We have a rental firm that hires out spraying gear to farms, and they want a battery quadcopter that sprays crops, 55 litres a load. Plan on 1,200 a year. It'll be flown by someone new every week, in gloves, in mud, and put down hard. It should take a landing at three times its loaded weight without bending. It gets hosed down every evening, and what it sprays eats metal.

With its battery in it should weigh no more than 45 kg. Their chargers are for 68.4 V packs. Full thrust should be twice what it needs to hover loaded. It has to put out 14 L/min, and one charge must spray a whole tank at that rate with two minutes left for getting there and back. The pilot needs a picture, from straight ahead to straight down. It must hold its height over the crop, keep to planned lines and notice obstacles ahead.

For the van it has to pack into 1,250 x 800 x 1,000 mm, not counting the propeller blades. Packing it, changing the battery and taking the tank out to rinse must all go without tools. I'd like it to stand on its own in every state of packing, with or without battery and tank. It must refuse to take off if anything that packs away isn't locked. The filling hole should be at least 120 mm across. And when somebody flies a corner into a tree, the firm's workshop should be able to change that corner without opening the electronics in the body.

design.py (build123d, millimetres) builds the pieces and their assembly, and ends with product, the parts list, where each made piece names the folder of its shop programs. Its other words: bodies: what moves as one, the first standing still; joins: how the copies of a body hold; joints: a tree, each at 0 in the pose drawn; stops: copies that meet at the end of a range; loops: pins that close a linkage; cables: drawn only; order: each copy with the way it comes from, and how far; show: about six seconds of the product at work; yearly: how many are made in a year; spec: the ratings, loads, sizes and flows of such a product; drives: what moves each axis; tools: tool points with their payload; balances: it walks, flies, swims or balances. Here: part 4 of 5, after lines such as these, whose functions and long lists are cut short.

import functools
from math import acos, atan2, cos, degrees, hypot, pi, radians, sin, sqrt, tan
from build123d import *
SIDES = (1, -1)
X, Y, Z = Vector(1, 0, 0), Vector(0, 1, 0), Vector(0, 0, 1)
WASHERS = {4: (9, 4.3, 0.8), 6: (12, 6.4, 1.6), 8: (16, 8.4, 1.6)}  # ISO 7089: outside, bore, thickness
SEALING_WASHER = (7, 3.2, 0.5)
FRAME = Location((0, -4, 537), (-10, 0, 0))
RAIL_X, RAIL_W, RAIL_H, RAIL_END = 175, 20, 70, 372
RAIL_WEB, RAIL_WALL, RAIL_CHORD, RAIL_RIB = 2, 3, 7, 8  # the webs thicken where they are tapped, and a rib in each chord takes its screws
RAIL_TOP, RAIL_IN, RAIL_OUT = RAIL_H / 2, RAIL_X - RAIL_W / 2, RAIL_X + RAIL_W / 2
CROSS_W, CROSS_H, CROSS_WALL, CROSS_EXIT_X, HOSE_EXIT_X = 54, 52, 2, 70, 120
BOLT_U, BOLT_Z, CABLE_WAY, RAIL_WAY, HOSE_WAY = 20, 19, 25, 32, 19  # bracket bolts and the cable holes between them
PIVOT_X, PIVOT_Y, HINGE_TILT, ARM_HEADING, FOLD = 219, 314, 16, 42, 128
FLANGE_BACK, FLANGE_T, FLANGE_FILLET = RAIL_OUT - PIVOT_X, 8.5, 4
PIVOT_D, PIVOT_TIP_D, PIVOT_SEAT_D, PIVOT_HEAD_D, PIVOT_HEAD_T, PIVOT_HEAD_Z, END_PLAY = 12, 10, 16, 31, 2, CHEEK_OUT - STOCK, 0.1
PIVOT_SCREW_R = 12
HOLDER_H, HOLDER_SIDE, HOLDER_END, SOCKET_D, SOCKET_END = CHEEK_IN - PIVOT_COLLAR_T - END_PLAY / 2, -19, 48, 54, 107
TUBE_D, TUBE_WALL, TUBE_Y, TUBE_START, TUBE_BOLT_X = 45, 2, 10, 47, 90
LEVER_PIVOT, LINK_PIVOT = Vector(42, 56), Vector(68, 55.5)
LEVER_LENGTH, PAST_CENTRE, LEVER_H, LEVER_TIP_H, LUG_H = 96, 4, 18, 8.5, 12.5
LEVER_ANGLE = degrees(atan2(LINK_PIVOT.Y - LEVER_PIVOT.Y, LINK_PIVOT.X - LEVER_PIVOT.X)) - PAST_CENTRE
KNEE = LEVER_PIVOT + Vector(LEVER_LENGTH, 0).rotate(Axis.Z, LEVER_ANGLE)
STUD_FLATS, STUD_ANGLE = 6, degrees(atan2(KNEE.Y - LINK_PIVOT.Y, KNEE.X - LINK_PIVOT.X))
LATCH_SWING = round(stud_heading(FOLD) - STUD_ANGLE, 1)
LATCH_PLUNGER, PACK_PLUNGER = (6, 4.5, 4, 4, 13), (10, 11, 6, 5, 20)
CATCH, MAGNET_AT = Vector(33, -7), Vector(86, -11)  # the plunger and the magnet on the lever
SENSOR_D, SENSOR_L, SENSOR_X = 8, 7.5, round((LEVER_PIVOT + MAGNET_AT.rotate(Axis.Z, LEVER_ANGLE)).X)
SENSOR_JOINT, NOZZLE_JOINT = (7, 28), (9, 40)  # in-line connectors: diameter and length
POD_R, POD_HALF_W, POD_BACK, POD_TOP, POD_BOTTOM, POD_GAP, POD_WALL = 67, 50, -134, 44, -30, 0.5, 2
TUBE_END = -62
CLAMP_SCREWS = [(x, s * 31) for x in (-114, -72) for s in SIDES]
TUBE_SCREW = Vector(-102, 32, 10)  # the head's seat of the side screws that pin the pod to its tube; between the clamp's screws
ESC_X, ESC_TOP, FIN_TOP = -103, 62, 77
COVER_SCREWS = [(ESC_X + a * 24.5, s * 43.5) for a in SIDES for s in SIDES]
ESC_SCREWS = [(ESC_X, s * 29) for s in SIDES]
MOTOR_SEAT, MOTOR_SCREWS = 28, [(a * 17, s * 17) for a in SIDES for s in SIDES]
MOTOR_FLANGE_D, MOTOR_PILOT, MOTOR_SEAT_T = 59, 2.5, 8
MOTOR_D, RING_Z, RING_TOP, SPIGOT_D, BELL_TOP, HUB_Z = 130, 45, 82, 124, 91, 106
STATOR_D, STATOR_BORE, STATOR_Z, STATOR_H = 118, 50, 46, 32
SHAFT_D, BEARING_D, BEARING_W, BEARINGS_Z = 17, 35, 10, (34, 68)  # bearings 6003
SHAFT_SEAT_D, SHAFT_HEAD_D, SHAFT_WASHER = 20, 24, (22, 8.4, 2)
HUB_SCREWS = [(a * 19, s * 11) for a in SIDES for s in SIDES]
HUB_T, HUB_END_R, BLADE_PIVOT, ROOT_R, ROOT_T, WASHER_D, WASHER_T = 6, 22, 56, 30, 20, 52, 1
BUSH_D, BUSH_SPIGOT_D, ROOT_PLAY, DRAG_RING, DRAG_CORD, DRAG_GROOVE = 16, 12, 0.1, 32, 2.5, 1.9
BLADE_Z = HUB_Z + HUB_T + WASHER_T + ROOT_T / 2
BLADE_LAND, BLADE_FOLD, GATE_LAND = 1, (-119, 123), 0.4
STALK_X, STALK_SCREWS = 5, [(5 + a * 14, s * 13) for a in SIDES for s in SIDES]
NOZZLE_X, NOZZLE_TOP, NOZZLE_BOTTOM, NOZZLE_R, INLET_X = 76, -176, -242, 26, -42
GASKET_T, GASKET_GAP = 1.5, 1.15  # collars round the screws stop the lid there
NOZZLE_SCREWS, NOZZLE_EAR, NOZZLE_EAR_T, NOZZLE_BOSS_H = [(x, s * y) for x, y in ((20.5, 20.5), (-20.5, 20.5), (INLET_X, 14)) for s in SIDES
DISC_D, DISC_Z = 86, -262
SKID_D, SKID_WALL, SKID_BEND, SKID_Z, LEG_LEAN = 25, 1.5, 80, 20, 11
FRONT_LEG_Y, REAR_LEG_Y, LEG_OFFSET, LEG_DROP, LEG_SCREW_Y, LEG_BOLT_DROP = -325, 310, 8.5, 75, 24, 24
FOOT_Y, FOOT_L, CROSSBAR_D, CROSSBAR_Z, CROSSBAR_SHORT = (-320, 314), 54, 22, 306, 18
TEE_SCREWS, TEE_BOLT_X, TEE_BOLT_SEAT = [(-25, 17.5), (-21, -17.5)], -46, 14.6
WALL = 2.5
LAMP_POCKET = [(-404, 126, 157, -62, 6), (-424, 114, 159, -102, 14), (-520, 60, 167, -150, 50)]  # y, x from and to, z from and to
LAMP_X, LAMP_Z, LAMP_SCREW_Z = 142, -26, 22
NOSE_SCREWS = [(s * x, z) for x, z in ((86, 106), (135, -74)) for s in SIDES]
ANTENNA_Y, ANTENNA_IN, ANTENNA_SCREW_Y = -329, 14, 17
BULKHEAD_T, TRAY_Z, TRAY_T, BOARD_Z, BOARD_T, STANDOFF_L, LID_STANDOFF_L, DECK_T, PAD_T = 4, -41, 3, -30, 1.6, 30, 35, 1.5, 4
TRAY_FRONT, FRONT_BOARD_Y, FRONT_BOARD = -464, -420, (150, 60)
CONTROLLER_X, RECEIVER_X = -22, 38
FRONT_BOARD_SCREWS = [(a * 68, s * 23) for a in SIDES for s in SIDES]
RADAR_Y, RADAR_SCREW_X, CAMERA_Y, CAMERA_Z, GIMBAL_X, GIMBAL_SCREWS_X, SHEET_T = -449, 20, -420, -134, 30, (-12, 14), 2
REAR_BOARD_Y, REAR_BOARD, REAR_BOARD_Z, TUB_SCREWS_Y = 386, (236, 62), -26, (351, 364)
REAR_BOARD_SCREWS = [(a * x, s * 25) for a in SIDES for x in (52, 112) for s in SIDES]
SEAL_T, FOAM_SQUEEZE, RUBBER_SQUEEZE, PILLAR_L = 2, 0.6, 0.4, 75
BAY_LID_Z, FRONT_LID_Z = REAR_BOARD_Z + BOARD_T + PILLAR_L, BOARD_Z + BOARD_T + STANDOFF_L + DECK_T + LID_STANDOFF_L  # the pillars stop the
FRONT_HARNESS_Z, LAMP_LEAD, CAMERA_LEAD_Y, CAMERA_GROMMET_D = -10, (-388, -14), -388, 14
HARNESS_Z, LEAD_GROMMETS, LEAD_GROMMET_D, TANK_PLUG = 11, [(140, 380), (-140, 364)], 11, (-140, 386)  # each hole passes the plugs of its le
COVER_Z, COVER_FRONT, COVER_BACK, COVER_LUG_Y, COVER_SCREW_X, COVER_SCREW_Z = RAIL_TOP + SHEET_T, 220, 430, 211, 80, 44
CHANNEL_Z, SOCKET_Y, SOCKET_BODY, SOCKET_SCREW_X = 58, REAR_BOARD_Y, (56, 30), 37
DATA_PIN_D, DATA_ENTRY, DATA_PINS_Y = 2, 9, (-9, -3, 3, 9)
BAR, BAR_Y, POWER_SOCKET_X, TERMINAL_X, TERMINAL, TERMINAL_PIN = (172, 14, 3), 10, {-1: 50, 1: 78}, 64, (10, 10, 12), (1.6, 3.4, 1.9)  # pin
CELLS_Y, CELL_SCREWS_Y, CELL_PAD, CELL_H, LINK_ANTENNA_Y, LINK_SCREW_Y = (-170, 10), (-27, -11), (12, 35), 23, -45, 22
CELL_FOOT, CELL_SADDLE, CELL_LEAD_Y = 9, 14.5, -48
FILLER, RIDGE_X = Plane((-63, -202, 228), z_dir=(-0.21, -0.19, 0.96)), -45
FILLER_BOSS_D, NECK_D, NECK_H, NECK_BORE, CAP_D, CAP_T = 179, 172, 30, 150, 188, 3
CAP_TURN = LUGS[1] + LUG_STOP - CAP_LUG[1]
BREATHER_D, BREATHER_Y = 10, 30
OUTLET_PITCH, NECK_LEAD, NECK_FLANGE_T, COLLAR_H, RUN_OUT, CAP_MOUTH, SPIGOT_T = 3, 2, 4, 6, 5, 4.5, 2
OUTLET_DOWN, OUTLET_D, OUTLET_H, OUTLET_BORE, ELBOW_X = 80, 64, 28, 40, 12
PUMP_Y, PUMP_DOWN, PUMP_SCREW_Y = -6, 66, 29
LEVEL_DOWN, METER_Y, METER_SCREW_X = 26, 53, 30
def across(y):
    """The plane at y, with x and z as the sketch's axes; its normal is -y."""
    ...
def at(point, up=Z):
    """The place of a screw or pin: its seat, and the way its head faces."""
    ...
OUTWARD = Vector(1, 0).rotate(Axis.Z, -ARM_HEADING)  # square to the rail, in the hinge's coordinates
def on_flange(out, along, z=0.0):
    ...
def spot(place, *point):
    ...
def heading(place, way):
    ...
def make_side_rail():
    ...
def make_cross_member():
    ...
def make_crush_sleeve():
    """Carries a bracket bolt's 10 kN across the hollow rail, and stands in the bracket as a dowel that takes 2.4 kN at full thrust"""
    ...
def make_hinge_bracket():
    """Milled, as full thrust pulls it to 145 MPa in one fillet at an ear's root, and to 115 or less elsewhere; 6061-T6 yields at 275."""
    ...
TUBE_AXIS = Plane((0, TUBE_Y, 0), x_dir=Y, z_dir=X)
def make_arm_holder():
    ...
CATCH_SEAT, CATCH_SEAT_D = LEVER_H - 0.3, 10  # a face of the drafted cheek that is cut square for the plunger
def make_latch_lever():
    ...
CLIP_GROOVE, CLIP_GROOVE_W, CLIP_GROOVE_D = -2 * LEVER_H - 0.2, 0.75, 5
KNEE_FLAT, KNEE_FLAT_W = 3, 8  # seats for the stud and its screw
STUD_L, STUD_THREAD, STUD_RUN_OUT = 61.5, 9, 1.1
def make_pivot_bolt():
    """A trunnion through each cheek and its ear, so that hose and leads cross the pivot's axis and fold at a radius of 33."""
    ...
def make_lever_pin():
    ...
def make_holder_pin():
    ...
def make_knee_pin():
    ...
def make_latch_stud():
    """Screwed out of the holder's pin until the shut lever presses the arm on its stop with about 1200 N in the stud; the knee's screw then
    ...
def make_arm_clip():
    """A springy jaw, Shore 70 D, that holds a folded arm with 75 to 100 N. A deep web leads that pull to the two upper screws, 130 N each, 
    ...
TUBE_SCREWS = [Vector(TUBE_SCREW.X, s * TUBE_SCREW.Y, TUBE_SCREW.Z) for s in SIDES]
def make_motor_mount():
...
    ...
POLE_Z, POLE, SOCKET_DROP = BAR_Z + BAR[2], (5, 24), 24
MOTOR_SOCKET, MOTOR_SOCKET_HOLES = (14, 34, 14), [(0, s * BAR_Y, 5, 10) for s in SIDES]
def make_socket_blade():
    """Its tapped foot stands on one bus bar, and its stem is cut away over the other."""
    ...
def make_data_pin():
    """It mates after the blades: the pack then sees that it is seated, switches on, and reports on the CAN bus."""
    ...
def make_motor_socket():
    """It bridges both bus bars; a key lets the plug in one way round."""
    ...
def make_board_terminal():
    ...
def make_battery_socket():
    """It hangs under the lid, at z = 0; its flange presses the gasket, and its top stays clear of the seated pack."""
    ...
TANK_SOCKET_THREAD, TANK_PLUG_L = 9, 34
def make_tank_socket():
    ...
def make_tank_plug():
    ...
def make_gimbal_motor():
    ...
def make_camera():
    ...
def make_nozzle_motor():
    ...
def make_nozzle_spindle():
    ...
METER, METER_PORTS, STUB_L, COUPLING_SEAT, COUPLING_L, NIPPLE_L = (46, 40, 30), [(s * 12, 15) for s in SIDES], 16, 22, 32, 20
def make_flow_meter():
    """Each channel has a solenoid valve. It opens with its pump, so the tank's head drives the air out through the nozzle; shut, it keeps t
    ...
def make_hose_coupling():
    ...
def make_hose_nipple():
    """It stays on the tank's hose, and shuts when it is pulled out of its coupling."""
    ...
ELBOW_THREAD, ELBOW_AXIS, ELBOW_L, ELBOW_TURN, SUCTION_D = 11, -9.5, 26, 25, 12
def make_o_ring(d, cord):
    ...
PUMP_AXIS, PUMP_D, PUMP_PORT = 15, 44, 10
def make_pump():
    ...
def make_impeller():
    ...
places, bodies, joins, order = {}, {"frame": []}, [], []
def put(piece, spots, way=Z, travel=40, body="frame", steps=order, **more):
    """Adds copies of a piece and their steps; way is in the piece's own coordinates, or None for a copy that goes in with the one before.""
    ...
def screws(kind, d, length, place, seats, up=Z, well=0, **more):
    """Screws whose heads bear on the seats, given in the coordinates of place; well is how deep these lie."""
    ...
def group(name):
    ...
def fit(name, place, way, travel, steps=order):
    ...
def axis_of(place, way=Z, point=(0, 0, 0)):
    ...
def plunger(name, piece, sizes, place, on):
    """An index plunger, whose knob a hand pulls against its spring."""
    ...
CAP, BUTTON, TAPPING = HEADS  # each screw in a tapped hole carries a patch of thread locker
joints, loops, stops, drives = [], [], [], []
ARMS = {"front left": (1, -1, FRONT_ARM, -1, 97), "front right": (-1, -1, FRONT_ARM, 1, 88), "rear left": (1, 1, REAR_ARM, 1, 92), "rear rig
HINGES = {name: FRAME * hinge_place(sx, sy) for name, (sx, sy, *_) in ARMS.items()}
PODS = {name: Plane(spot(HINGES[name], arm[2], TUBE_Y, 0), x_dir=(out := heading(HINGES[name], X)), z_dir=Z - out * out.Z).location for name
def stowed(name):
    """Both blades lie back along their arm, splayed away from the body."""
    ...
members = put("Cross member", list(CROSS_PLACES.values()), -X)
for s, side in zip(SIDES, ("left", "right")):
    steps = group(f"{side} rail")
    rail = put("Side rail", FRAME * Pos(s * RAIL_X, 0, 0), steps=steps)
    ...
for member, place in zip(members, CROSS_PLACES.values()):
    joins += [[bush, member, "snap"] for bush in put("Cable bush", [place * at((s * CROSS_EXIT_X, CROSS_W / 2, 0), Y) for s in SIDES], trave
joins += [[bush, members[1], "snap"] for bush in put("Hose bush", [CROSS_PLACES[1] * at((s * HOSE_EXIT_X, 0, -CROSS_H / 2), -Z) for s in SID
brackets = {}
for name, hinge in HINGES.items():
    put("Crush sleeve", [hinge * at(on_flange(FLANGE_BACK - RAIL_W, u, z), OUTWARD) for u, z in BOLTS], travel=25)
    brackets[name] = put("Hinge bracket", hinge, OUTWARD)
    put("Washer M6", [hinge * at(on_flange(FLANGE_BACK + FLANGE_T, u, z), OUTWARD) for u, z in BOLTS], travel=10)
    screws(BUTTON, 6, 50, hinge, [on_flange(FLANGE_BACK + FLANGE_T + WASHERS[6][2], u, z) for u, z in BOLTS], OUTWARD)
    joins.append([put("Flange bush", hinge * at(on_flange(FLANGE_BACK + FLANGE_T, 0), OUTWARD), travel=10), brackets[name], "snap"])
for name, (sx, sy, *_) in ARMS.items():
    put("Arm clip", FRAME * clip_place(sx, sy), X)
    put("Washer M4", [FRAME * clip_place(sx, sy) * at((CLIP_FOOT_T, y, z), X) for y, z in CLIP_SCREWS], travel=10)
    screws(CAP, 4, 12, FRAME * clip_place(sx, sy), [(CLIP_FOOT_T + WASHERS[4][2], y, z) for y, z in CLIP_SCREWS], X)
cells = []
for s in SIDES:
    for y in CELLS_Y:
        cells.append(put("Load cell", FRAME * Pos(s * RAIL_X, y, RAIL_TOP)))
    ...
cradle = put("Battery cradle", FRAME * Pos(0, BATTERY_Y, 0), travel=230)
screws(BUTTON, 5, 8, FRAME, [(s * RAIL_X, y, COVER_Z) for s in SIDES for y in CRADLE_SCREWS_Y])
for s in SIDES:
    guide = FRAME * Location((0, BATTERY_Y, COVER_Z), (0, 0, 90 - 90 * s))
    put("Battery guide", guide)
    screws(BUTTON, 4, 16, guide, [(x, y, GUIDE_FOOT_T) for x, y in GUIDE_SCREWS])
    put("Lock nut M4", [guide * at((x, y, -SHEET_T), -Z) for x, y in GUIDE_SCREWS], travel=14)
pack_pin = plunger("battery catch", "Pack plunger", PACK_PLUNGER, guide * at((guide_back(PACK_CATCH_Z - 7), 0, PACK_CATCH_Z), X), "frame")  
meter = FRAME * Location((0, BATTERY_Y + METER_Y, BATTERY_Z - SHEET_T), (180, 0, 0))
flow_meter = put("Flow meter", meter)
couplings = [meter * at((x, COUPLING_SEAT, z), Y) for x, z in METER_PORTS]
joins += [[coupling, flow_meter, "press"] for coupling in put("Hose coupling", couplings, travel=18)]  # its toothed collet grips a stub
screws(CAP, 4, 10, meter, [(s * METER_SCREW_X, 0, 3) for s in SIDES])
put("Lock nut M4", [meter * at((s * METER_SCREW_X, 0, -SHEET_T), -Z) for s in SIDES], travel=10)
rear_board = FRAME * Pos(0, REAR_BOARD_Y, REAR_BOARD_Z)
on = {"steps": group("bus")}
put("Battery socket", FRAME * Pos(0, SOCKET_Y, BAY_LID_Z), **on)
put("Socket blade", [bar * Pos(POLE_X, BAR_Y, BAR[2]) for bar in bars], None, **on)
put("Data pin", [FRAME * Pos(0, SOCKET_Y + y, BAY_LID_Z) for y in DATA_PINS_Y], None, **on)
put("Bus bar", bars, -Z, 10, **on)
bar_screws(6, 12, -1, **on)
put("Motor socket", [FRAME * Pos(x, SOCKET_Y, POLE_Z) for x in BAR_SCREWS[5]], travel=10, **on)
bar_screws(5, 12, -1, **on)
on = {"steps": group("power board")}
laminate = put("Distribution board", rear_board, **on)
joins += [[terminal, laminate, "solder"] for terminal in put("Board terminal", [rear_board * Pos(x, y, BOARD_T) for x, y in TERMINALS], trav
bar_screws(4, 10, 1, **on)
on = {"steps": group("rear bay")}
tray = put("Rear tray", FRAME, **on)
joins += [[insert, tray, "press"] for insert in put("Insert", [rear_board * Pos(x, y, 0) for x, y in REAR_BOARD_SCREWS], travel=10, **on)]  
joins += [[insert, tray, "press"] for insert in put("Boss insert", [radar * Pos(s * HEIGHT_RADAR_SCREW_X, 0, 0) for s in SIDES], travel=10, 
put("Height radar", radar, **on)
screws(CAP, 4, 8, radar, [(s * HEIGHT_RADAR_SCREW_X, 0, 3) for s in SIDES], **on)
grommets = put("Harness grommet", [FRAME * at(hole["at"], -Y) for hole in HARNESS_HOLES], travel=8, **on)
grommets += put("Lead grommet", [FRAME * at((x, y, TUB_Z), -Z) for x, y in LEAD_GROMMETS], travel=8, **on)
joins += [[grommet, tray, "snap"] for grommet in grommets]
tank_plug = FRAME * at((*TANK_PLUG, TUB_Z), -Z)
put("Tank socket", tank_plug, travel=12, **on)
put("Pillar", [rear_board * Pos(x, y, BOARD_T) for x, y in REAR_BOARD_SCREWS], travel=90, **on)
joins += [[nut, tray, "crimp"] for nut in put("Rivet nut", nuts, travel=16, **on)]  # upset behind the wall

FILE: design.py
screws(CAP, 4, 10, FRAME, [(s * RAIL_X, y, TUB_Z) for s in SIDES for y in TUB_SCREWS_Y], -Z)
put("Bay gasket", FRAME * Pos(0, 0, BAY_LID_Z - SEAL_T + FOAM_SQUEEZE / 2), travel=45)
put("Bay lid", FRAME * Pos(0, 0, BAY_LID_Z), travel=45)
screws(BUTTON, 3, 8, FRAME, [(x, REAR_BOARD_Y + y, BAY_LID_Z + SHEET_T) for x, y in REAR_BOARD_SCREWS])
screws(BUTTON, 4, 8, FRAME, [(s * SOCKET_SCREW_X, SOCKET_Y, BAY_LID_Z + SHEET_T) for s in SIDES])
put("Rear cover", FRAME, travel=70)
screws(CAP, 4, 12, FRAME, [(s * RAIL_X, COVER_LUG_Y, COVER_Z + 4) for s in SIDES])
for hole in COVER_HOLES:
    screws(BUTTON, 4, 12, FRAME, [hole["at"]], -Vector(hole["along"]))

# Landing gear
for s in SIDES:
    for y in (FRONT_LEG_Y, REAR_LEG_Y):
        x, _, z = leg_top(y)
        mount = FRAME * Location((s * x, y, z), (0, 0, 90 - 90 * s))
        put("Leg mount", mount, -Z)
        screws(CAP, 5, 12, mount, [(LEG_OFFSET, e * LEG_SCREW_Y, -LEG_FLANGE_T) for e in SIDES], -Z)
skids = {}
for s, side in zip(SIDES, ("left", "right")):
    steps, corners = group(f"{side} skid"), skid_corners()
    skids[s] = put(f"Skid {side}", Location(), steps=steps)
    for y, x in zip(FOOT_Y, (corners[2].X, corners[-3].X)):
        foot = put("Foot", at((s * x, y, SKID_Z), Y), steps=steps)
        steps[-1] = {"put": [foot], "along": skids[s]}
        joins.append([foot, skids[s], "press"])
    fit(f"{side} skid", FRAME, -Z, 60)
    for x, y, z in map(leg_top, (FRONT_LEG_Y, REAR_LEG_Y)):
        screws(BUTTON, 5, 45, FRAME, [(s * (x + LEG_BOLT_SEAT), y, z - LEG_BOLT_DROP)], s * X)
        put("Lock nut M5", FRAME * at((s * (x - LEG_BOLT_SEAT), y, z - LEG_BOLT_DROP), -s * X), travel=14)
for front, piece in ((True, "Front crossbar"), (False, "Rear crossbar")):
    tee = tee_place(1, front)
    backs = {1: put("Tee back", tee, -Y)}
    bar = put(piece, tee * Location((-tee.position.X, 0, 0), (0, 90, 0)), Y)
    backs[-1] = put("Tee back", tee_place(-1, front), -Y)
    for s in SIDES:
        half = put("Tee half", tee_place(s, front), Y)
        screws(TAPPING, 3.5, 16, tee_place(s, front), [(x, TEE_BOSS[0], z) for x, z in TEE_SCREWS], Y)
        screws(BUTTON, 4, 35, tee_place(s, front), [(TEE_BOLT_X, -TEE_BOLT_SEAT, 0)], -Y)
        put("Lock nut M4", tee_place(s, front) * at((TEE_BOLT_X, TEE_BOLT_SEAT, 0), Y), travel=10)
        joins += [[shell, tube, "clamp"] for shell in (half, backs[s]) for tube in (bar, skids[s])]

# Arms, latches, motors, nozzles
NOZZLE_JOINT_AT = (-55, -4, -13)  # in the tube's outer end; it draws out through the hose's bush


def sensor_joint(up):
    """In the tube's root; it draws out through the open side of the folded hinge."""
    return Vector(TUBE_START + 3 + SENSOR_JOINT[1], TUBE_Y - 6, -13 * up)


hubs, discs = {}, {}
for name, (sx, sy, length, hand, angle) in ARMS.items():
    hinge, pod, up, arm, rotor = HINGES[name], PODS[name], sx * sy, f"{name} arm", f"{name} rotor"
    hub = hubs[name] = pod * Rot(0, 0, angle)
    on = {"body": rotor, "steps": group(f"{name} bell")}
    bell = put("Rotor bell", hub, **on)
    magnets = put("Magnet ring", hub, -Z, **on)
    shaft = put("Motor shaft", hub, travel=75, **on)
    steps = group(f"{name} motor")
    carrier = put("Stator carrier", pod, body=arm, steps=steps)
    for z, way in zip(BEARINGS_Z, (-Z, Z)):
        joins.append([put("Bearing outer ring", pod * Pos(0, 0, z), way, 20, arm, steps), carrier, "press"])
        joins.append([put("Bearing inner ring", hub * Pos(0, 0, z), None, body=rotor, steps=steps), shaft, "press"])
        if z == BEARINGS_Z[0]:
            put("Bearing spacer", hub * Pos(0, 0, z + BEARING_W), body=rotor, steps=steps)
    stator = put("Stator", pod, body=arm, steps=steps)
    fit(f"{name} bell", pod, Z, 60, steps)
    put("Shaft washer", hub * Pos(0, 0, BEARINGS_Z[0] - SHAFT_WASHER[2]), -Z, body=rotor, steps=steps)
    screws(BUTTON, 8, 16, hub, [(0, 0, BEARINGS_Z[0] - SHAFT_WASHER[2])], -Z, body=rotor, steps=steps)
    joins += [[magnets, bell, "glue"], [shaft, bell, "press"], [stator, carrier, "glue"]]
    joints.append({"name": rotor, "type": "hinge", "on": arm, "moves": rotor, **axis_of(pod, hand * Z)})
    drives.append({"joint": rotor, "by": [stator, magnets], "rated": 18, "peak": 29, "speed": 16800})

    if sy > 0:
        nozzle = pod * Pos(NOZZLE_X, 0, 0)
        on = {"body": arm, "steps": group(f"{name} nozzle")}
        spin = {**on, "body": f"{name} disc"}
        put("Nozzle housing", nozzle, **on)
        put("Sleeve seal", nozzle * Pos(0, 0, JACKET_FLOOR - 1.6), travel=65, **on)
        put("Nozzle sleeve", nozzle, travel=70, **on)
        motor = put("Nozzle motor", nozzle * Pos(0, 0, NOZZLE_FLOOR), travel=95, **on)
        spindle = put("Nozzle spindle", nozzle * Pos(0, 0, NOZZLE_FLOOR), None, **spin)
        screws(BUTTON, 3, 8, nozzle, [(s * NOZZLE_MOTOR_SCREW_X, 0, NOZZLE_BOTTOM) for s in SIDES], -Z, **on)
        discs[name] = put("Spray disc", nozzle * Pos(0, 0, DISC_Z), -Z, **spin)
        put("Disc washer", nozzle * at((0, 0, DISC_Z), -Z), travel=10, **spin)
        put("Lock nut M4", nozzle * at((0, 0, DISC_Z - WASHERS[4][2]), -Z), travel=10, **spin)
        put("Nozzle gasket", nozzle * Pos(0, 0, NOZZLE_TOP + (GASKET_GAP - GASKET_T) / 2), **on)
        stalk = put("Nozzle stalk", pod, **on)
        joins.append([put("Nozzle bung", nozzle * Pos(*LEAD_HOLE, LID_Z + LID_T), travel=6, **on), stalk, "press"])
        screws(TAPPING, 2.9, 13, nozzle, [(x, y, LID_Z + LID_T - LID_FALL * (abs(y) - 3)) for x, y in NOZZLE_SCREWS], **on)
        put("Hose clip", nozzle * Pos(INLET_X, 0, LID_Z + LID_T + 4), travel=15, **on)  # pinches the hose on the barb
        joints.append({"name": f"{name} disc", "type": "hinge", "on": arm, "moves": f"{name} disc", **axis_of(nozzle, Z, (0, 0, DISC_Z))})
        drives.append({"joint": f"{name} disc", "by": [motor, spindle], "rated": 0.3, "peak": 0.5, "speed": 90000})  # this speed is for up to 5 L/min; 8 L/min are thrown at 11,000 rpm, within the rating

    on = {"body": arm, "steps": group(arm)}
    holder = put("Arm holder", hinge, **on)
    joins += [[bush, holder, "press"] for bush in put("Pivot bush", [hinge * at((0, 0, s * HOLDER_H), s * Z) for s in SIDES], travel=10, **on)]
    tube = put("Front arm tube" if sy < 0 else "Rear arm tube", hinge * TUBE_AXIS.offset(TUBE_START).location, travel=70, **on)
    sensor = put("Arm sensor", hinge * at((SENSOR_X, TUBE_Y + TUBE_D / 2 - SENSOR_L - 0.3, 0), Y), travel=12, **on)  # it sees the lever's magnet only with the arm out and latched
    for s in SIDES:  # their tips stand in the tube's wall and clock it
        screws(BUTTON, 4, 6, hinge, [(TUBE_BOLT_X, TUBE_Y, s * SOCKET_D / 2)], s * Z, **on)
    mount = put("Motor mount", pod, **on)
    for s, seat in zip(SIDES, TUBE_SCREWS):  # their tips stand in the tube's wall: they set the rotor's axis and keep the pod on
        screws(CAP, 5, 16, pod, [seat], s * Y, POD_HALF_W - TUBE_SCREW.Y, **on)
    fit(f"{name} motor", pod, Z, 40, on["steps"])
    screws(CAP, 5, 16, pod, [(x, y, MOTOR_SEAT - MOTOR_SEAT_T) for x, y in MOTOR_SCREWS], -Z, MOTOR_SEAT - MOTOR_SEAT_T, **on)
    put("Sensor joint", hinge * at(sensor_joint(up), -X), travel=110, **on)
    fit(arm, hinge, OUTWARD, 90)
    for s in SIDES:
        put("Pivot bolt", hinge * Plane((0, 0, s * PIVOT_HEAD_Z), x_dir=OUTWARD, z_dir=s * Z).location, travel=28)
        screws(BUTTON, 4, 8, hinge, [on_flange(0, e * PIVOT_SCREW_R, s * (PIVOT_HEAD_Z + PIVOT_HEAD_T)) for e in SIDES], s * Z)

    # The frame's leads are drawn through the tube and plugged in before the pod is shut.
    on = {"body": arm}
    put("Motor controller", pod * Pos(ESC_X, 0, ESC_TOP), **on)
    put("Controller cover", pod, **on)
    screws(CAP, 4, 10, pod, [(x, y, COVER_TOP) for x, y in ESC_SCREWS], **on)
    screws(CAP, 4, 30, pod, [(x, y, COVER_TOP) for x, y in COVER_SCREWS], **on)
    if sy > 0:
        order.append({"put": [put("Nozzle joint", pod * at(NOZZLE_JOINT_AT, -X), steps=[], **on)], "path": [list(heading(pod, NOZZLE_JOINT[1] * X)), list(heading(pod, -20 * Z))]})
    cap = put("Pod cap", pod, -Z, **on)
    screws(CAP, 5, 16, pod, [(x, y, -6) for x, y in CLAMP_SCREWS], -Z, **on)
    if sy > 0:
        joins.append([put("Hose bush", pod * at(HOSE_HOLE["at"], -Z), travel=8, **on), cap, "snap"])
        fit(f"{name} nozzle", pod, -Z, 30)
        screws(CAP, 4, 12, pod, [(x, y, POD_BOTTOM - 3.9) for x, y in STALK_SCREWS], -Z, **on)
    joins += [[tube, holder, "glue"], [sensor, tube, "glue"], [mount, tube, "clamp"], [cap, tube, "clamp"]]

    reach = KNEE - LINK_PIVOT
    link, lever = hinge * Location(LINK_PIVOT, (0, 0, STUD_ANGLE)), hinge * Location(LEVER_PIVOT, (0, 0, LEVER_ANGLE))
    on = {"body": f"{name} link"}
    put("Holder pin", link, up * Z, 28, **on)
    stud = put("Latch stud", link * at((reach.length - KNEE_FLAT - STUD_L, 0, 0), X), travel=12, **on)
    steps = group(f"{name} handle")
    handle = put("Latch lever", lever, body=f"{name} lever", steps=steps)
    joins.append([put("Magnet", lever * at(MAGNET_AT - up * 5 * Z, -up * Z), travel=8, body=f"{name} lever", steps=steps), handle, "glue"])
    put("Knee pin", link * Pos(reach.length, 0, 0), up * Z, 22, steps=steps, **on)
    fit(f"{name} handle", link, Y, 30)
    put("Lever pin", lever * at((0, 0, up * LEVER_H), up * Z), travel=45, body=f"{name} lever")
    put("E-clip", lever * Plane((0, 0, up * (LEVER_H + CLIP_GROOVE - 0.02)), x_dir=-Y, z_dir=-up * Z).location, -X, 12, f"{name} lever")
    order.append({"put": screws(BUTTON, 4, 12, link, [(reach.length + KNEE_FLAT, 0, 0)], X, steps=[], **on), "path": [list(heading(link, 19 * X)), list(heading(link, 60 * up * Z))]})
    plunger(f"{name} catch", "Latch plunger", LATCH_PLUNGER, lever * at(CATCH - up * CATCH_SEAT * Z, -up * Z), f"{name} lever")
    # The lever on the tube holds the open arm only; folded, the arm clip holds it
    joints += [{"name": f"{name} fold", "type": "hinge", "on": "frame", "moves": arm, **axis_of(hinge, -Z), "range": [-0.09, FOLD + 0.05], "holds_by": [handle, tube]},
               {"name": f"{name} lever", "type": "hinge", "on": "frame", "moves": f"{name} lever", **axis_of(lever)},
               {"name": f"{name} latch", "type": "hinge", "on": arm, "moves": f"{name} link", **axis_of(link), "range": [0, LATCH_SWING], "holds_by": [handle, tube],
                "after": {**stowed(name), f"{name} catch": LATCH_PLUNGER[3]}}]
    loops.append({"between": [f"{name} lever", f"{name} link"], **axis_of(lever, Z, (LEVER_LENGTH, 0, 0))})
    stops += [{"joint": f"{name} fold", "at": 0, "between": [holder, brackets[name]]}, {"joint": f"{name} latch", "at": 0, "between": [handle, tube]},
              {"joint": f"{name} fold", "at": FOLD, "between": [holder, brackets[name]]}, {"joint": f"{name} latch", "at": LATCH_SWING, "between": [stud, holder]}]

# Front bay
on = {"steps": group("front bay")}
tray = put("Front tray", FRAME, **on)
board = FRAME * Pos(0, FRONT_BOARD_Y, BOARD_Z)
joins += [[insert, tray, "press"] for insert in put("Insert", [board * Pos(x, y, 0) for x, y in FRONT_BOARD_SCREWS], travel=10, **on)]  # knurled and set hot
put("Obstacle radar", FRAME * Pos(0, RADAR_Y, TRAY_Z), -Z, **on)
sealed = TRAY_Z + TRAY_T + SEALING_WASHER[2]
put("Sealing washer", [FRAME * Pos(x, y, TRAY_Z + TRAY_T) for x, y, _ in TRAY_HOLES[:-1]], travel=10, **on)
screws(BUTTON, 3, 8, FRAME, [(s * RADAR_SCREW_X, RADAR_Y, sealed) for s in SIDES], **on)
put("Camera bracket", FRAME * Pos(0, CAMERA_Y, 0), -Z, **on)
screws(BUTTON, 3, 14, FRAME, [(x, CAMERA_Y, sealed) for x in GIMBAL_SCREWS_X], **on)
put("Lock nut M3", [FRAME * at((x, CAMERA_Y, TRAY_Z - GIMBAL_T), -Z) for x in GIMBAL_SCREWS_X], travel=8, **on)
gimbal = FRAME * Pos(0, CAMERA_Y, CAMERA_Z)
gimbal_motor, camera = put("Gimbal motor", gimbal, -Z, **on), put("Camera", gimbal, None, body="camera", **on)
screws(BUTTON, 3, 8, gimbal, [(GIMBAL_X + GIMBAL_T, 0, s * GIMBAL_SCREW_Z) for s in SIDES], X, **on)
grommets = put("Harness grommet", [FRAME * at((s * CROSS_EXIT_X, FRONT_TUB_BACK, FRONT_HARNESS_Z), Y) for s in SIDES], travel=8, **on)
grommets += put("Lamp grommet", [FRAME * at(hole["at"], -Vector(hole["along"])) for hole in LAMP_LEAD_HOLES], travel=8, **on)
grommets.append(put("Camera grommet", FRAME * at((0, CAMERA_LEAD_Y, TRAY_Z), -Z), travel=8, **on))
joins += [[grommet, tray, "snap"] for grommet in grommets]
put("Front board", board, travel=75, **on)
put("Standoff", [board * Pos(x, y, BOARD_T) for x, y in FRONT_BOARD_SCREWS], travel=10, **on)
deck = board * Pos(0, 0, BOARD_T + STANDOFF_L)
plate, pad = put("Deck", deck, travel=15, **on), put("Damper", deck * Pos(0, 0, DECK_T), travel=15, **on)
put("Lid standoff", [deck * Pos(x, y, DECK_T) for x, y in FRONT_BOARD_SCREWS], travel=12, **on)
modules = [put(piece, deck * Pos(x, 0, DECK_T + PAD_T), travel=15, **on) for piece, x in (("Flight controller", CONTROLLER_X), ("Receiver", RECEIVER_X))]
joins += [[copy, pad, "glue"] for copy in (plate, *modules)]
fit("front bay", FRAME, -Y, 40)

screws(CAP, 4, 12, FRAME, [(x, bulkhead_front(z) - 0.02, z) for x, z in RAIL_END_SCREWS], -Y)
put("Front gasket", FRAME * Pos(0, 0, FRONT_LID_Z - SEAL_T + FOAM_SQUEEZE / 2), travel=20)
put("Front lid", FRAME * Pos(0, 0, FRONT_LID_Z), travel=20)
screws(BUTTON, 3, 8, FRAME, [(x, FRONT_BOARD_Y + y, FRONT_LID_Z + DECK_T) for x, y in FRONT_BOARD_SCREWS])
joints.append({"name": "camera tilt", "type": "hinge", "on": "frame", "moves": "camera", **axis_of(gimbal, X), "range": [0, 100]})
drives.append({"joint": "camera tilt", "by": [gimbal_motor, camera], "rated": 0.04, "peak": 0.08, "speed": 120})
on = {"steps": group("nose")}
put("Nose", FRAME, **on)
for s in SIDES:
    lamp = FRAME * across(LAMP_POCKET[0][0]).location * Pos(s * LAMP_X, LAMP_Z, 0)
    put("Lamp", lamp, travel=30, **on)
    put("Lamp lens", [lamp * Pos(0, e * LENS_Z, LAMP_T) for e in SIDES], None, **on)
    screws(BUTTON, 3, 8, lamp, [(0, e * LAMP_SCREW_Z, -WALL) for e in SIDES], -Z, **on)
fit("nose", FRAME, -Y, 260)
screws(TAPPING, 3.5, 16, FRAME, [(x, -RAIL_END, z) for x, z in NOSE_SCREWS], Y)

# Tank, battery
on = {"steps": group("outlet")}
outlet = FRAME * OUTLET * Location((0, 0, OUTLET_H + SEAL_T - RUBBER_SQUEEZE), (0, 180, 0))
elbows = [outlet * Location((s * ELBOW_X, 0, PORT_Z), (0, 0, 90 - s * (90 - ELBOW_TURN))) for s in SIDES]
put("Outlet cap", outlet * Pos(0, 0, -PLATE_T), **on)
port_plate = put("Port plate", outlet, travel=30, **on)
put("Elbow seal", [elbow * Pos(0, 0, O_RING_CORD / 2 - O_RING_GROOVE) for elbow in elbows], -Z, 10, **on)
put("Elbow", elbows, -Z, 15, **on)
put("Elbow nut", [elbow * Location((0, 0, OUTLET_FLOOR), (0, 0, 30 - s * ELBOW_TURN)) for s, elbow in zip(SIDES, elbows)], travel=20, **on)
joins.append([put("Outlet seal", outlet, travel=25, **on), port_plate, "press"])
on = {"steps": group("tank")}
tank, filler = put("Tank", FRAME, **on), FRAME * FILLER.location
neck = put("Filler neck", filler, **on)
joins.append([neck, tank, "weld"])
for place in TANK_BOSSES:
    boss = put("Tank boss", FRAME * place, travel=15, **on)
    joins += [[boss, tank, "weld"], [put("Boss insert", FRAME * place * Pos(0, 0, BOSS_H), travel=10, **on), boss, "press"]]  # knurled and set hot
pumps = {side: FRAME * place * Pos(0, 0, BOSS_H) for side, place in zip(("left", "right"), PUMP_PLACES)}
for side, place in pumps.items():
    case, impeller = put("Pump", place, **on), put("Impeller", place, None, body=f"{side} impeller", **on)
    screws(CAP, 4, 10, place, [(0, s * PUMP_SCREW_Y, 3) for s in SIDES], **on)
    joints.append({"name": f"{side} pump", "type": "hinge", "on": "frame", "moves": f"{side} impeller", **axis_of(place, X, (0, 0, PUMP_AXIS))})
    drives.append({"joint": f"{side} pump", "by": [case, impeller], "rated": 0.025, "peak": 0.05, "speed": 54000})
level = FRAME * LEVEL_PLACE * Pos(0, 0, BOSS_H)
put("Level sensor", level, **on)
screws(CAP, 4, 10, level, [(s * METER_SCREW_X, 0, 3) for s in SIDES], **on)
joins.append([put("Outlet neck", FRAME * OUTLET, **on), tank, "weld"])
put("Outlet filter", FRAME * OUTLET, travel=65, **on)
fit("outlet", outlet, -Z, 30, on["steps"])
joins.append([put("Strainer", filler * Pos(0, 0, NECK_FLANGE_T), travel=130, **on), neck, "rests"])
fit("tank", FRAME, Z, 490)
put("Hose nipple", couplings, travel=15)
put("Tank plug", tank_plug, travel=12)
on = {"body": "filler cap", "steps": group("cap")}
cap = put("Filler cap", filler, **on)
seal = put("Filler seal", filler * Pos(0, 0, CAP_SEAT - SEAL_T), -Z, **on)
joins.append([seal, cap, "press"])
joins.append([put("Breather", filler * Pos(0, BREATHER_Y, CAP_SEAT + CAP_T + 1), travel=10, **on), cap, "snap"])
fit("cap", filler, Z, 40)
order[-1]["turn"] = {**axis_of(filler), "angle": CAP_TURN - 3}
joints.append({"name": "filler cap", "type": "hinge", "on": "frame", "moves": "filler cap", **axis_of(filler), "range": [0, CAP_TURN], "holds_by": [seal, neck]})  # turned open, it lifts off
stops += [{"joint": "filler cap", "at": end, "between": [cap, neck]} for end in (0, CAP_TURN)]
battery = put("Battery", FRAME, travel=290, aside={pack_pin: list(heading(guide, PACK_PLUNGER[3] * X))})
joins += [[tank, cell, "rests"] for cell in cells] + [[battery, cradle, "rests"]]  # the tank lifts out once its plug and two nipples are pulled, the battery once its plunger is

# Propellers
for name, (sx, sy, length, hand, angle) in ARMS.items():
    hub, seat = hubs[name], HUB_Z + HUB_T
    sense, blades, pivots = "ccw" if hand > 0 else "cw", [], [hub * Rot(0, 0, turn) * Pos(BLADE_PIVOT, 0, 0) for turn in (0, 180)]
    for k, p in enumerate(pivots, 1):
        on = {"body": f"{name} blade {k}", "steps": group(f"{name} blade {k}")}
        liner = put("Blade liner", p * Pos(0, 0, BLADE_Z), **on)
        core, blade = (put(f"{piece} {sense}", p * Pos(0, 0, BLADE_Z), **on) for piece in ("Blade core", "Blade"))
        joins += [[core, liner, "overmould"], [blade, core, "overmould"], [blade, liner, "overmould"]]
        blades.append(blade)
    on = {"body": f"{name} rotor", "steps": group(f"{name} propeller")}
    plate = put("Hub plate", hub * Pos(0, 0, HUB_Z), **on)
    put("Blade bush", [p * Pos(0, 0, seat) for p in pivots], **on)
    put("Blade washer", [p * Pos(0, 0, seat) for p in pivots], **on)
    for k, p in enumerate(pivots, 1):
        fit(f"{name} blade {k}", p, Z, 40, on["steps"])
    rings = [put("Drag ring", p * Pos(0, 0, BLADE_Z + (ROOT_T - DRAG_GROOVE + ROOT_PLAY) / 2), **{**on, "body": f"{name} blade {k}"}) for k, p in enumerate(pivots, 1)]
    washers = put("Blade washer", [p * Pos(0, 0, seat + ROOT_STACK - WASHER_T) for p in pivots], **on)
    top = put("Hub top plate", hub * Pos(0, 0, seat + ROOT_STACK), **on)
    put("Washer M8", [p * Pos(0, 0, seat + ROOT_STACK + HUB_T) for p in pivots], travel=10, **on)
    screws(BUTTON, 8, 50, hub, [(s * BLADE_PIVOT, 0, seat + ROOT_STACK + HUB_T + WASHERS[8][2]) for s in SIDES], **on)
    put("Washer M8", [p * at((0, 0, HUB_Z), -Z) for p in pivots], travel=18, **on)
    put("Lock nut M8", [p * at((0, 0, HUB_Z - WASHERS[8][2]), -Z) for p in pivots], travel=16, **on)
    fit(f"{name} propeller", hub, Z, 40)
    screws(CAP, 5, 18, hub, [(x, y, seat) for x, y in HUB_SCREWS], body=on["body"])
    for k, pivot, blade, drag, washer in zip((1, 2), pivots, blades, rings, washers):
        joint = f"{name} blade {k}"
        joints.append({"name": joint, "type": "hinge", "on": on["body"], "moves": joint, **axis_of(pivot, hand * Z, (0, 0, BLADE_Z)), "range": BLADE_FOLD, "holds_by": [drag, washer]})
        stops += [{"joint": joint, "at": end, "between": [blade, other]} for end, other in zip(BLADE_FOLD, (plate, top))]

# ---------------------------------------------------------------- cables and hoses

def cable(d, finish, *corners):
    """A lead through corners (body, point), bent at a little over three diameters."""
    points, through = [p for _, p in corners], []
    ways = [(b - a).normalized() for a, b in zip(points, points[1:])]
    runs = [0, *(3.4 * d * tan(radians(a.get_angle(b)) / 2) for a, b in zip(ways, ways[1:])), 0]
    for k, way in enumerate(ways):
        share = min(1, ((points[k + 1] - points[k]).length - 0.5) / max(runs[k] + runs[k + 1], 1))
        through += [[corners[k][0], list(points[k] + way * runs[k] * share), list(way)], [corners[k + 1][0], list(points[k + 1] - way * runs[k + 1] * share), list(way)]]
        if corners[k][0].endswith("arm") and corners[k + 1][0] == "frame":  # in a hinge it runs free from the tube to the flange
            through.pop()
    cables.append({"d": d, "finish": finish, "through": through})


def along(body, place, *points):
    return [(body, spot(place, *p)) for p in points]


def fixed(*points):
    return along("frame", FRAME, *points)


def duct(name, *points):
    """Points in rail and cross member, as x, the way along the rail from the pivot toward the middle, and height."""
    sx, sy = ARMS[name][:2]
    return along("frame", HINGES[name], *[on_flange(x - PIVOT_X, u, z * sx * sy) for x, u, z in points])


def down_arm(name, u, z):
    """From the tube's outer end to its root, and between the pivot's trunnions to the bend behind them."""
    sx, sy, length = ARMS[name][:3]
    bend = on_flange(-15, u, z * sx * sy)
    return along(f"{name} arm", HINGES[name], (length + TUBE_END - 8, bend.Y, bend.Z), (TUBE_START, bend.Y, bend.Z)) + along("frame", HINGES[name], bend)


def lane(name, u, z):
    """Where a lead leaves the tube, in the pod's coordinates."""
    return tuple((PODS[name].inverse() * Pos(down_arm(name, u, z)[0][1])).position)[1:]


def socket_on(board, x, y, rise, seat=BOARD_T + 1):
    """A lead's last two corners: above a board's socket, and on it."""
    return along("frame", board, (x, y, rise), (x, y, seat))


RED, BLACK, HOSE = "red rubber", "black rubber", "clear"
VOLTS, FULL_VOLTS = 68.4, 78.3
REAR_SOCKETS = {"signal": (97, -12), "nozzle": (97, 0), "sensor": (97, 12), f"cell {CELLS_Y[0]}": (66, 25), f"cell {CELLS_Y[1]}": (82, 25)}  # x is mirrored for the right side
TRUNK_SOCKET, TANK_SOCKET, METER_SOCKET, RADAR_SOCKET, PACK_SOCKET = (66, -24), (-66, -24), (92, -24), (-92, -24), (31, 24.5)
FRONT_SOCKETS = {"signal": (55, 15), "sensor": (55, 3), "lamp": (55, -9)}
FRONT_TRUNK, FRONT_MODULES = (38, 22), {"camera": (14, 23.5), "radar": (-6, 23.5), "controller": (-36, 22)}

# Supply rails
#   68.4 V (78.3 V when full), 230 A in a loaded hover and 590 A at full thrust: 18S pack with its own switch and anti-spark stage, blade socket, two bus bars.
#     The pack reports charge, current, cell voltages and temperatures on the CAN bus, through the socket's data pins and their lead; the distribution board also measures the bars' voltage.
#     Each small branch has a ceramic fuse on the distribution board that breaks 5 kA; a short there draws 3.1 kA.
#     Each rotor's controller (63 A rated, 142 A peak): two 10 mm2 leads with a keyed plug at each end, and a lead with its own throttle line and CAN; three phase leads on to the stator.
#     Each nozzle motor (8 A, own driver): one lead through a rear arm. Pumps and level sensor (1 A): the tank lead, which ends in a sealed plug under the rear bay.
#     Front board (1 A), with CAN and the rear throttle lines: the trunk lead in the left rail.
#   12 V, 1 A from a converter of their own on the front board: flight controller and receiver. The camera's video goes to the receiver by a lead of its own.
#   12 V, 3.3 A from the front board's main converter, each through its own fuse: lamps, camera with gimbal, obstacle radar, front arm sensors.
#   12 V, 1 A from the distribution board's converter: terrain radar, rear arm sensors, flow meter with its valves, level sensor; 3.3 V from it: load cells.
#   Motor signals, 12 V modules, load cells and the pack's data each have a kind of plug of their own; each socket that carries CAN has a TVS array.
#   There is no stop button on board: the pack's switch cuts all drives, and an open latch blocks them.
#   The leads are drawn into rails and cross members while their ends are open, before the sleeves go in; each hole passes its plugs, and is then shut by a slit grommet or bung.
#   An arm comes off once its controller's plugs, the joints of its sensor and nozzle leads, and its hose are pulled.
#   Each lead lies 60 mm slack in its tube, of which folding takes under 10; through hinge and rail they share a braided sleeve
# Liquid, on each side: filter, 12 x 9 hose, pump, 10 x 8 hose, coupling, valve and flow meter, rear arm, nozzle; 8 L/min take 0.7 of the pump's 0.9 bar.
LANES = {"plus": (-5, -1.4), "minus": (-0.5, -7.5), "signal": (-7.6, 4.6), "nozzle": (3.3, -0.8), "hose": (-0.6, 6), "sensor": (-6.5, -6.8)}  # side by side in a hinge's bush
OUT_OF_DUCT = -48
cables = []
for name, (sx, sy, length, hand, angle) in ARMS.items():
    arm, pod, rear = f"{name} arm", PODS[name], name.replace("front", "rear")
    for s, pole, colour, y in zip(SIDES, LANES, (RED, BLACK), (-BAR_Y, BAR_Y)):
        (u, z), high = LANES[pole], s * 3.6
        dy, dz = lane(name, u, z)
        start = along(arm, pod, (ESC_X + ESC[0] / 2, s * ESC_POLE[0], ESC_POLE[1]), (-42, s * ESC_POLE[0], ESC_POLE[1]), (-42, dy, dz))
        if sy > 0:
            middle = duct(name, (CROSS_EXIT_X + 4, u, high), (CROSS_EXIT_X + 4, OUT_OF_DUCT - 10, high))
        else:
            middle = duct(name, (RAIL_X + 2, u, z), (RAIL_X + 2, 50, high - 2)) + duct(rear, (RAIL_X + 2, 50, high), (RAIL_X + 2, 0, high), (CROSS_EXIT_X - 4, 8, high), (CROSS_EXIT_X - 4, OUT_OF_DUCT - 10, high))
        cable(7, colour, *start, *down_arm(name, u, z), *middle, *socket_on(rear_board, sx * POWER_SOCKET_X[sy], y, 62 + high, POLE_Z + MOTOR_SOCKET[2] - REAR_BOARD_Z - 2))
    for k in (-1, 0, 1):
        cable(6, BLACK, *along(arm, pod, (ESC_X + ESC[0] / 2, k * 7, 33), (-56, k * 7, 33), (-47, k * 7, STATOR_Z - 4)))
    dy, dz = lane(name, *LANES["signal"])
    signal = along(arm, pod, (ESC_X + ESC[0] / 2, 14, 36), (-52, 14, 36), (-52, dy, dz)) + down_arm(name, *LANES["signal"])
    signal += duct(name, (RAIL_IN - 10, *LANES["signal"]), (CROSS_EXIT_X, -10, 8), (CROSS_EXIT_X, OUT_OF_DUCT if sy > 0 else -38, 8))
    tip = TUBE_Y + TUBE_D / 2 - SENSOR_L
    joint = sensor_joint(sx * sy)
    cable(2.5, BLACK, *along(arm, HINGES[name], (SENSOR_X, tip, 0), (SENSOR_X, tip - 5, joint.Z), joint + 15 * X, joint))
    sensor = along(arm, HINGES[name], joint - SENSOR_JOINT[1] * X, joint - (SENSOR_JOINT[1] + 4) * X) + down_arm(name, *LANES["sensor"])[2:]
    sensor += duct(name, (RAIL_IN - 10, *LANES["sensor"]), (CROSS_EXIT_X + 8.5, -10, 0), (CROSS_EXIT_X + 8.5, OUT_OF_DUCT if sy > 0 else -38, 0))
    if sy > 0:
        cable(4, BLACK, *signal, *socket_on(rear_board, sx * REAR_SOCKETS["signal"][0], REAR_SOCKETS["signal"][1], 54))
        cable(2.5, BLACK, *sensor, *socket_on(rear_board, sx * REAR_SOCKETS["sensor"][0], REAR_SOCKETS["sensor"][1], 42))
        dy, dz = lane(name, *LANES["nozzle"])
        _, y, z = NOZZLE_JOINT_AT
        cable(4, BLACK, *along(arm, pod, (NOZZLE_X, LEAD_HOLE[1], NOZZLE_FLOOR + NOZZLE_MOTOR_L), (NOZZLE_X, LEAD_HOLE[1], -156), (58, 12, -136), (0, 12, -72), (HOSE_HOLE_X, 5.5, -50), (HOSE_HOLE_X, 5.5, z),
                               (HOSE_HOLE_X - 18, y, z), NOZZLE_JOINT_AT))
        root = NOZZLE_JOINT_AT[0] - NOZZLE_JOINT[1]
        lead = along(arm, pod, (root, y, z), (root - 15, y, z), (root - 70, dy, dz)) + down_arm(name, *LANES["nozzle"])[1:]
        lead += duct(name, (RAIL_IN - 10, *LANES["nozzle"]), (CROSS_EXIT_X, 6, -8), (CROSS_EXIT_X, OUT_OF_DUCT, -8))
        cable(4, BLACK, *lead, *socket_on(rear_board, sx * REAR_SOCKETS["nozzle"][0], REAR_SOCKETS["nozzle"][1], 34))
        dy, dz = lane(name, *LANES["hose"])
        hose = along(arm, pod, (NOZZLE_X + INLET_X, 0, LID_Z + LID_T + 2), (NOZZLE_X + INLET_X, 0, -140), (HOSE_HOLE_X, -2, -72), (HOSE_HOLE_X, -2, dz))
        cable(HOSE_D, HOSE, *hose, *down_arm(name, *LANES["hose"]), *duct(name, (HOSE_EXIT_X, *LANES["hose"]), (HOSE_EXIT_X, 0, -58)), *fixed((sx * 12, 318, -110), (sx * 12, 318, -192)), *along("frame", meter, (sx * 12, -10, 15)))
        for s, y in zip(SIDES, CELLS_Y):
            x, dy = REAR_SOCKETS[f"cell {y}"]
            lead = fixed((sx * RAIL_X, y - 35, RAIL_TOP + 7), (sx * RAIL_X, y + CELL_LEAD_Y, RAIL_TOP + 7), (sx * RAIL_X, y + CELL_LEAD_Y, 20), (sx * (RAIL_X - 4), y, 20 + 2 * s))
            lead += duct(name, (RAIL_X - 4, 50, 2 * s + 8), (RAIL_X - 4, 0, 2 * s + 8), (CROSS_EXIT_X + 4 * s, 12, -8.2), (CROSS_EXIT_X + 4 * s, OUT_OF_DUCT, -8.2))
            cable(2.5, BLACK, *lead, *socket_on(rear_board, sx * x, dy, 36))
    else:
        for kind, d, x, start in (("signal", 4, CROSS_EXIT_X, signal), ("sensor", 2.5, CROSS_EXIT_X + 6, sensor)):
            cable(d, BLACK, *start, *fixed((sx * x, -380, -8)), *socket_on(board, sx * FRONT_SOCKETS[kind][0], FRONT_SOCKETS[kind][1], 24))
for s, side, elbow, (port_x, port_z) in zip(SIDES, pumps, elbows, METER_PORTS):
    cable(3, BLACK, *fixed((s * LAMP_X, LAMP_POCKET[0][0], LAMP_Z), (s * LAMP_X, LAMP_LEAD[0], LAMP_Z), (s * 112, *LAMP_LEAD), (s * 78, *LAMP_LEAD)), *socket_on(board, s * FRONT_SOCKETS["lamp"][0], FRONT_SOCKETS["lamp"][1], 20))
    cable(2.5, BLACK, *fixed((s * 150, ANTENNA_Y, 60), (s * 120, ANTENNA_Y, 60), (s * CROSS_EXIT_X, -360, 45), (s * CROSS_EXIT_X, -360, -3), (s * CROSS_EXIT_X, -386, -3),
                             (CONTROLLER_X + s * 10, -386, 20), (CONTROLLER_X + s * 10, FRONT_BOARD_Y + 22, 20)))
    coax = (s * 172, LINK_ANTENNA_Y - 14, -44), (s * 172, -284, -44), (s * 135, -291, -50), (s * 74, -352, -42), (s * 74, -366, -16), (s * 74, -384, -16), (s * 74, -384, 12)
    cable(2.5, BLACK, *fixed(*coax), *along("frame", deck, (RECEIVER_X + s * 8, 36, 11), (RECEIVER_X + s * 8, 19, 11)))
    pump = pumps[side]
    cable(SUCTION_D, HOSE, *along("frame", elbow, (ELBOW_L - 10, 0, ELBOW_AXIS), (70, 0, ELBOW_AXIS)), *along("frame", pump, (75, 0, PUMP_AXIS - PUMP_PORT), (26, 0, PUMP_AXIS - PUMP_PORT)))
    cable(HOSE_D, HOSE, *along("frame", pump, (26, 0, PUMP_AXIS + PUMP_PORT), (135, 0, PUMP_AXIS + PUMP_PORT)),
          *along("frame", meter, (port_x, 114, port_z), (port_x, COUPLING_SEAT + COUPLING_L + NIPPLE_L - 10, port_z)))
    cable(4, BLACK, *along("frame", pump, (22, -s * 16, PUMP_AXIS), (110, -s * 16, PUMP_AXIS)), *along("frame", level, (-s * 50, 0, 22), (-s * 10, 0, 22), (-s * 10, 0, 6)))
cable(5, BLACK, *along("frame", level, (0, 0, 6), (0, 0, 30)), *fixed((-60, 275, -215), (-125, 310, -120)), *along("frame", tank_plug, (0, 0, 75), (0, 0, TANK_PLUG_L)))
cable(5, BLACK, *along("frame", tank_plug, (0, 0, -TANK_SOCKET_THREAD), (0, 0, -42)), *socket_on(rear_board, *TANK_SOCKET, 27))
(meter_x, meter_y), (radar_x, radar_y) = LEAD_GROMMETS
cable(3, BLACK, *along("frame", meter, (0, -20, 22), (0, -40, 22)), *fixed((meter_x, meter_y, -80), (meter_x, meter_y, -4)), *socket_on(rear_board, *METER_SOCKET, 22))
cable(3, BLACK, *fixed((-35, REAR_BOARD_Y - 16, -54), (radar_x, radar_y, -58), (radar_x, radar_y, -8), (-112, 373, -8)), *socket_on(rear_board, *RADAR_SOCKET, 19))
cable(5, BLACK, *socket_on(board, *FRONT_TRUNK, 23)[::-1], *fixed((CROSS_EXIT_X - 4, -388, -9)), *duct("front left", (CROSS_EXIT_X - 4, -36, 0), (CROSS_EXIT_X - 4, 5, 0), (RAIL_X, 2, 8), (RAIL_X - 3, 50, 8)),
      *duct("rear left", (RAIL_X - 3, 50, 13), (RAIL_X, 2, 8), (CROSS_EXIT_X - 7.5, 12, 0), (CROSS_EXIT_X - 7.5, OUT_OF_DUCT, 0)), *socket_on(rear_board, *TRUNK_SOCKET, 36))
cable(3, BLACK, *socket_on(board, *FRONT_MODULES["camera"], 20)[::-1], *fixed((2, CAMERA_LEAD_Y + 1, -10), (2, CAMERA_LEAD_Y + 1, CAMERA_Z)), *along("camera", gimbal, (2, 15, 0)))
cable(2, BLACK, *along("frame", deck, (RECEIVER_X, 19, 15), (RECEIVER_X, 37, 15)), *fixed((0, CAMERA_LEAD_Y + 3, -10), (0, CAMERA_LEAD_Y + 3, CAMERA_Z - 4)), *along("camera", gimbal, (-2, 15, -4)))
cable(3, BLACK, *socket_on(board, *FRONT_MODULES["radar"], 20)[::-1], *fixed((-2, CAMERA_LEAD_Y + 1, -10), (-2, CAMERA_LEAD_Y + 1, -70), (-2, RADAR_Y + 13, -70)))
cable(4, BLACK, *socket_on(board, *FRONT_MODULES["controller"], 20)[::-1], *fixed((-36, -383, -10), (-36, -383, 16), (-36, FRONT_BOARD_Y + 22, 16)))
pin_ends = BAY_LID_Z - SOCKET_DROP - 3
cable(3, BLACK, *fixed((0, SOCKET_Y + DATA_PINS_Y[2], pin_ends), (0, SOCKET_Y + DATA_PINS_Y[2], pin_ends - 14)), *socket_on(rear_board, *PACK_SOCKET, 30))
cable(2.5, BLACK, *along("frame", deck, (13, 0, 13), (22, 0, 13)))


def copies(piece, shape):
    return [place * shape for place in places[piece]]


if __name__ == "__main__":
    assembly = Compound(children=[
        *copies("Side rail", make_side_rail()),  # Side rail
        *copies("Cross member", make_cross_member()),  # Cross member

        *copies("Rail bush", make_bush(RAIL_WAY, RAIL_WEB)),  # Rail bush
        *copies("Cable bush", make_bush(CABLE_WAY, CROSS_WALL)),  # Cable bush
        *copies("Flange bush", make_bush(CABLE_WAY, FLANGE_T)),  # Flange bush
        *copies("Hose bush", make_bush(HOSE_WAY, POD_WALL)),  # Hose bush
        *copies("Crush sleeve", make_crush_sleeve()),  # Crush sleeve
        *copies("Hinge bracket", make_hinge_bracket()),  # Hinge bracket
        *copies("Arm sensor", make_slug(SENSOR_D, SENSOR_L)),  # Arm sensor
        *copies("Sensor joint", make_lead_joint(*SENSOR_JOINT)),  # Sensor joint
        *copies("Arm clip", make_arm_clip()),  # Arm clip
        *copies("Load cell", make_load_cell()),  # Load cell
        *copies("Cell bung", make_bung(LEAD_GROMMET_D, RAIL_CHORD, 2.5)),  # Cell bung
        *copies("RTK antenna", make_footed((20, 20, 80), 9, ANTENNA_SCREW_Y, shift=ANTENNA_IN)),  # RTK antenna
        *copies("Link antenna", make_footed((30, 22, 56), 4, LINK_SCREW_Y)),  # Link antenna
        *copies("Battery cradle", make_battery_cradle()),  # Battery cradle
        *copies("Flow meter", make_flow_meter()),  # Flow meter
        *copies("Hose coupling", make_hose_coupling()),  # Hose coupling
        *copies("Hose nipple", make_hose_nipple()),  # Hose nipple
        *copies("Battery guide", make_battery_guide()),  # Battery guide
        *copies("Pack plunger", make_plunger(*PACK_PLUNGER)),  # Pack plunger
        *copies("Pack plunger pin", make_plunger_pin(*PACK_PLUNGER)),  # Pack plunger pin
        *copies("Leg mount", make_leg_mount()),  # Leg mount
        *copies("Skid left", make_skid_left()),  # Skid left
        *copies("Foot", make_foot()),  # Foot
        *copies("Skid right", make_skid_right()),  # Skid right
        *copies("Tee back", make_tee_back()),  # Tee back
        *copies("Front crossbar", make_front_crossbar()),  # Front crossbar
        *copies("Tee half", make_tee_half()),  # Tee half
        *copies("Rear crossbar", make_rear_crossbar()),  # Rear crossbar
        *copies("Rotor bell", make_rotor_bell()),  # Rotor bell
        *copies("Magnet ring", make_magnet_ring()),  # Magnet ring
        *copies("Motor shaft", make_motor_shaft()),  # Motor shaft
        *copies("Stator carrier", make_stator_carrier()),  # Stator carrier
        *copies("Bearing outer ring", ring(BEARING_D, 22.9, BEARING_W)),  # Bearing outer ring
        *copies("Bearing inner ring", ring(22.8, SHAFT_D, BEARING_W)),  # Bearing inner ring
        *copies("Bearing spacer", make_bearing_spacer()),  # Bearing spacer
        *copies("Stator", make_stator()),  # Stator
        *copies("Shaft washer", ring(*SHAFT_WASHER)),  # Shaft washer
        *copies("Arm holder", make_arm_holder()),  # Arm holder
        *copies("Magnet", make_slug(6, 3)),  # Magnet
        *copies("Front arm tube", make_arm_tube("front")),  # Front arm tube
        *copies("Motor mount", make_motor_mount()),  # Motor mount
        *copies("Motor controller", make_motor_controller()),  # Motor controller
        *copies("Controller cover", make_controller_cover()),  # Controller cover
        *copies("Pod cap", make_pod_cap()),  # Pod cap
        *copies("Pivot bush", make_pivot_bush()),  # Pivot bush
        *copies("Latch plunger", make_plunger(*LATCH_PLUNGER)),  # Latch plunger
        *copies("Latch plunger pin", make_plunger_pin(*LATCH_PLUNGER)),  # Latch plunger pin
        *copies("Pivot bolt", make_pivot_bolt()),  # Pivot bolt
        *copies("Holder pin", make_holder_pin()),  # Holder pin
        *copies("Latch stud", make_latch_stud()),  # Latch stud
        *copies("Latch lever", make_latch_lever()),  # Latch lever
        *copies("Lever pin", make_lever_pin()),  # Lever pin
        *copies("E-clip", make_e_clip()),  # E-clip
        *copies("Knee pin", make_knee_pin()),  # Knee pin
        *copies("Nozzle housing", make_nozzle_housing()),  # Nozzle housing
        *copies("Nozzle sleeve", make_nozzle_sleeve()),  # Nozzle sleeve
        *copies("Sleeve seal", make_o_ring(LINING_D, O_RING_CORD)),  # Sleeve seal
        *copies("Nozzle bung", make_bung(LEAD_HOLE_D, LID_T, 4)),  # Nozzle bung
        *copies("Nozzle joint", make_lead_joint(*NOZZLE_JOINT)),  # Nozzle joint
        *copies("Nozzle motor", make_nozzle_motor()),  # Nozzle motor
        *copies("Nozzle spindle", make_nozzle_spindle()),  # Nozzle spindle
        *copies("Spray disc", make_spray_disc()),  # Spray disc
        *copies("Nozzle gasket", make_nozzle_gasket()),  # Nozzle gasket
        *copies("Nozzle stalk", make_nozzle_stalk()),  # Nozzle stalk
        *copies("Disc washer", ring(*WASHERS[4])),  # Disc washer
        *copies("Hose clip", ring(HOSE_D + 1.4, HOSE_D, 6)),  # Hose clip
        *copies("Rear arm tube", make_arm_tube("rear")),  # Rear arm tube
        *copies("Front tray", make_front_tray()),  # Front tray
        *copies("Front gasket", make_front_gasket()),  # Front gasket
        *copies("Front lid", make_front_lid()),  # Front lid
        *copies("Lid standoff", make_standoff(LID_STANDOFF_L)),  # Lid standoff
        *copies("Sealing washer", ring(*SEALING_WASHER)),  # Sealing washer
        *copies("Lamp grommet", make_grommet(LEAD_GROMMET_D, 3, 3)),  # Lamp grommet
        *copies("Camera grommet", make_grommet(CAMERA_GROMMET_D, TRAY_T, 8)),  # Camera grommet
        *copies("Insert", make_insert()),  # Insert
        *copies("Obstacle radar", make_obstacle_radar()),  # Obstacle radar
        *copies("Camera bracket", make_camera_bracket()),  # Camera bracket
        *copies("Gimbal motor", make_gimbal_motor()),  # Gimbal motor
        *copies("Camera", make_camera()),  # Camera
        *copies("Front board", make_front_board()),  # Front board
        *copies("Standoff", make_standoff(STANDOFF_L)),  # Standoff
        *copies("Deck", make_deck()),  # Deck
        *copies("Damper", make_damper()),  # Damper
        *copies("Flight controller", make_case((70, 44, 24), 4)),  # Flight controller
        *copies("Receiver", make_case((32, 40, 14), 3)),  # Receiver
        *copies("Nose", make_nose()),  # Nose
        *copies("Lamp", make_case((26, 56, LAMP_T), 4, LAMP_SCREWS)),  # Lamp
        *copies("Lamp lens", make_lens()),  # Lamp lens
        *copies("Rear tray", make_rear_tray()),  # Rear tray
        *copies("Rivet nut", make_rivet_nut()),  # Rivet nut
        *copies("Height radar", make_footed((70, 54, 20), 6, HEIGHT_RADAR_SCREW_X)),  # Height radar
        *copies("Distribution board", make_distribution_board()),  # Distribution board
        *copies("Board terminal", make_board_terminal()),  # Board terminal
        *copies("Bus bar", make_bus_bar()),  # Bus bar
        *copies("Motor socket", make_motor_socket()),  # Motor socket
        *copies("Pillar", make_standoff(PILLAR_L)),  # Pillar
        *copies("Harness grommet", make_grommet(CABLE_WAY, 3, 21)),  # Harness grommet
        *copies("Lead grommet", make_grommet(LEAD_GROMMET_D, 4, 3)),  # Lead grommet
        *copies("Tank socket", make_tank_socket()),  # Tank socket
        *copies("Tank plug", make_tank_plug()),  # Tank plug
        *copies("Bay gasket", make_bay_gasket()),  # Bay gasket
        *copies("Bay lid", make_bay_lid()),  # Bay lid
        *copies("Rear cover", make_rear_cover()),  # Rear cover
        *copies("Battery socket", make_battery_socket()),  # Battery socket
        *copies("Socket blade", make_socket_blade()),  # Socket blade
        *copies("Data pin", make_data_pin()),  # Data pin
        *copies("Tank", make_tank()),  # Tank
        *copies("Filler neck", make_filler_neck()),  # Filler neck
        *copies("Pump", make_pump()),  # Pump
        *copies("Impeller", make_impeller()),  # Impeller
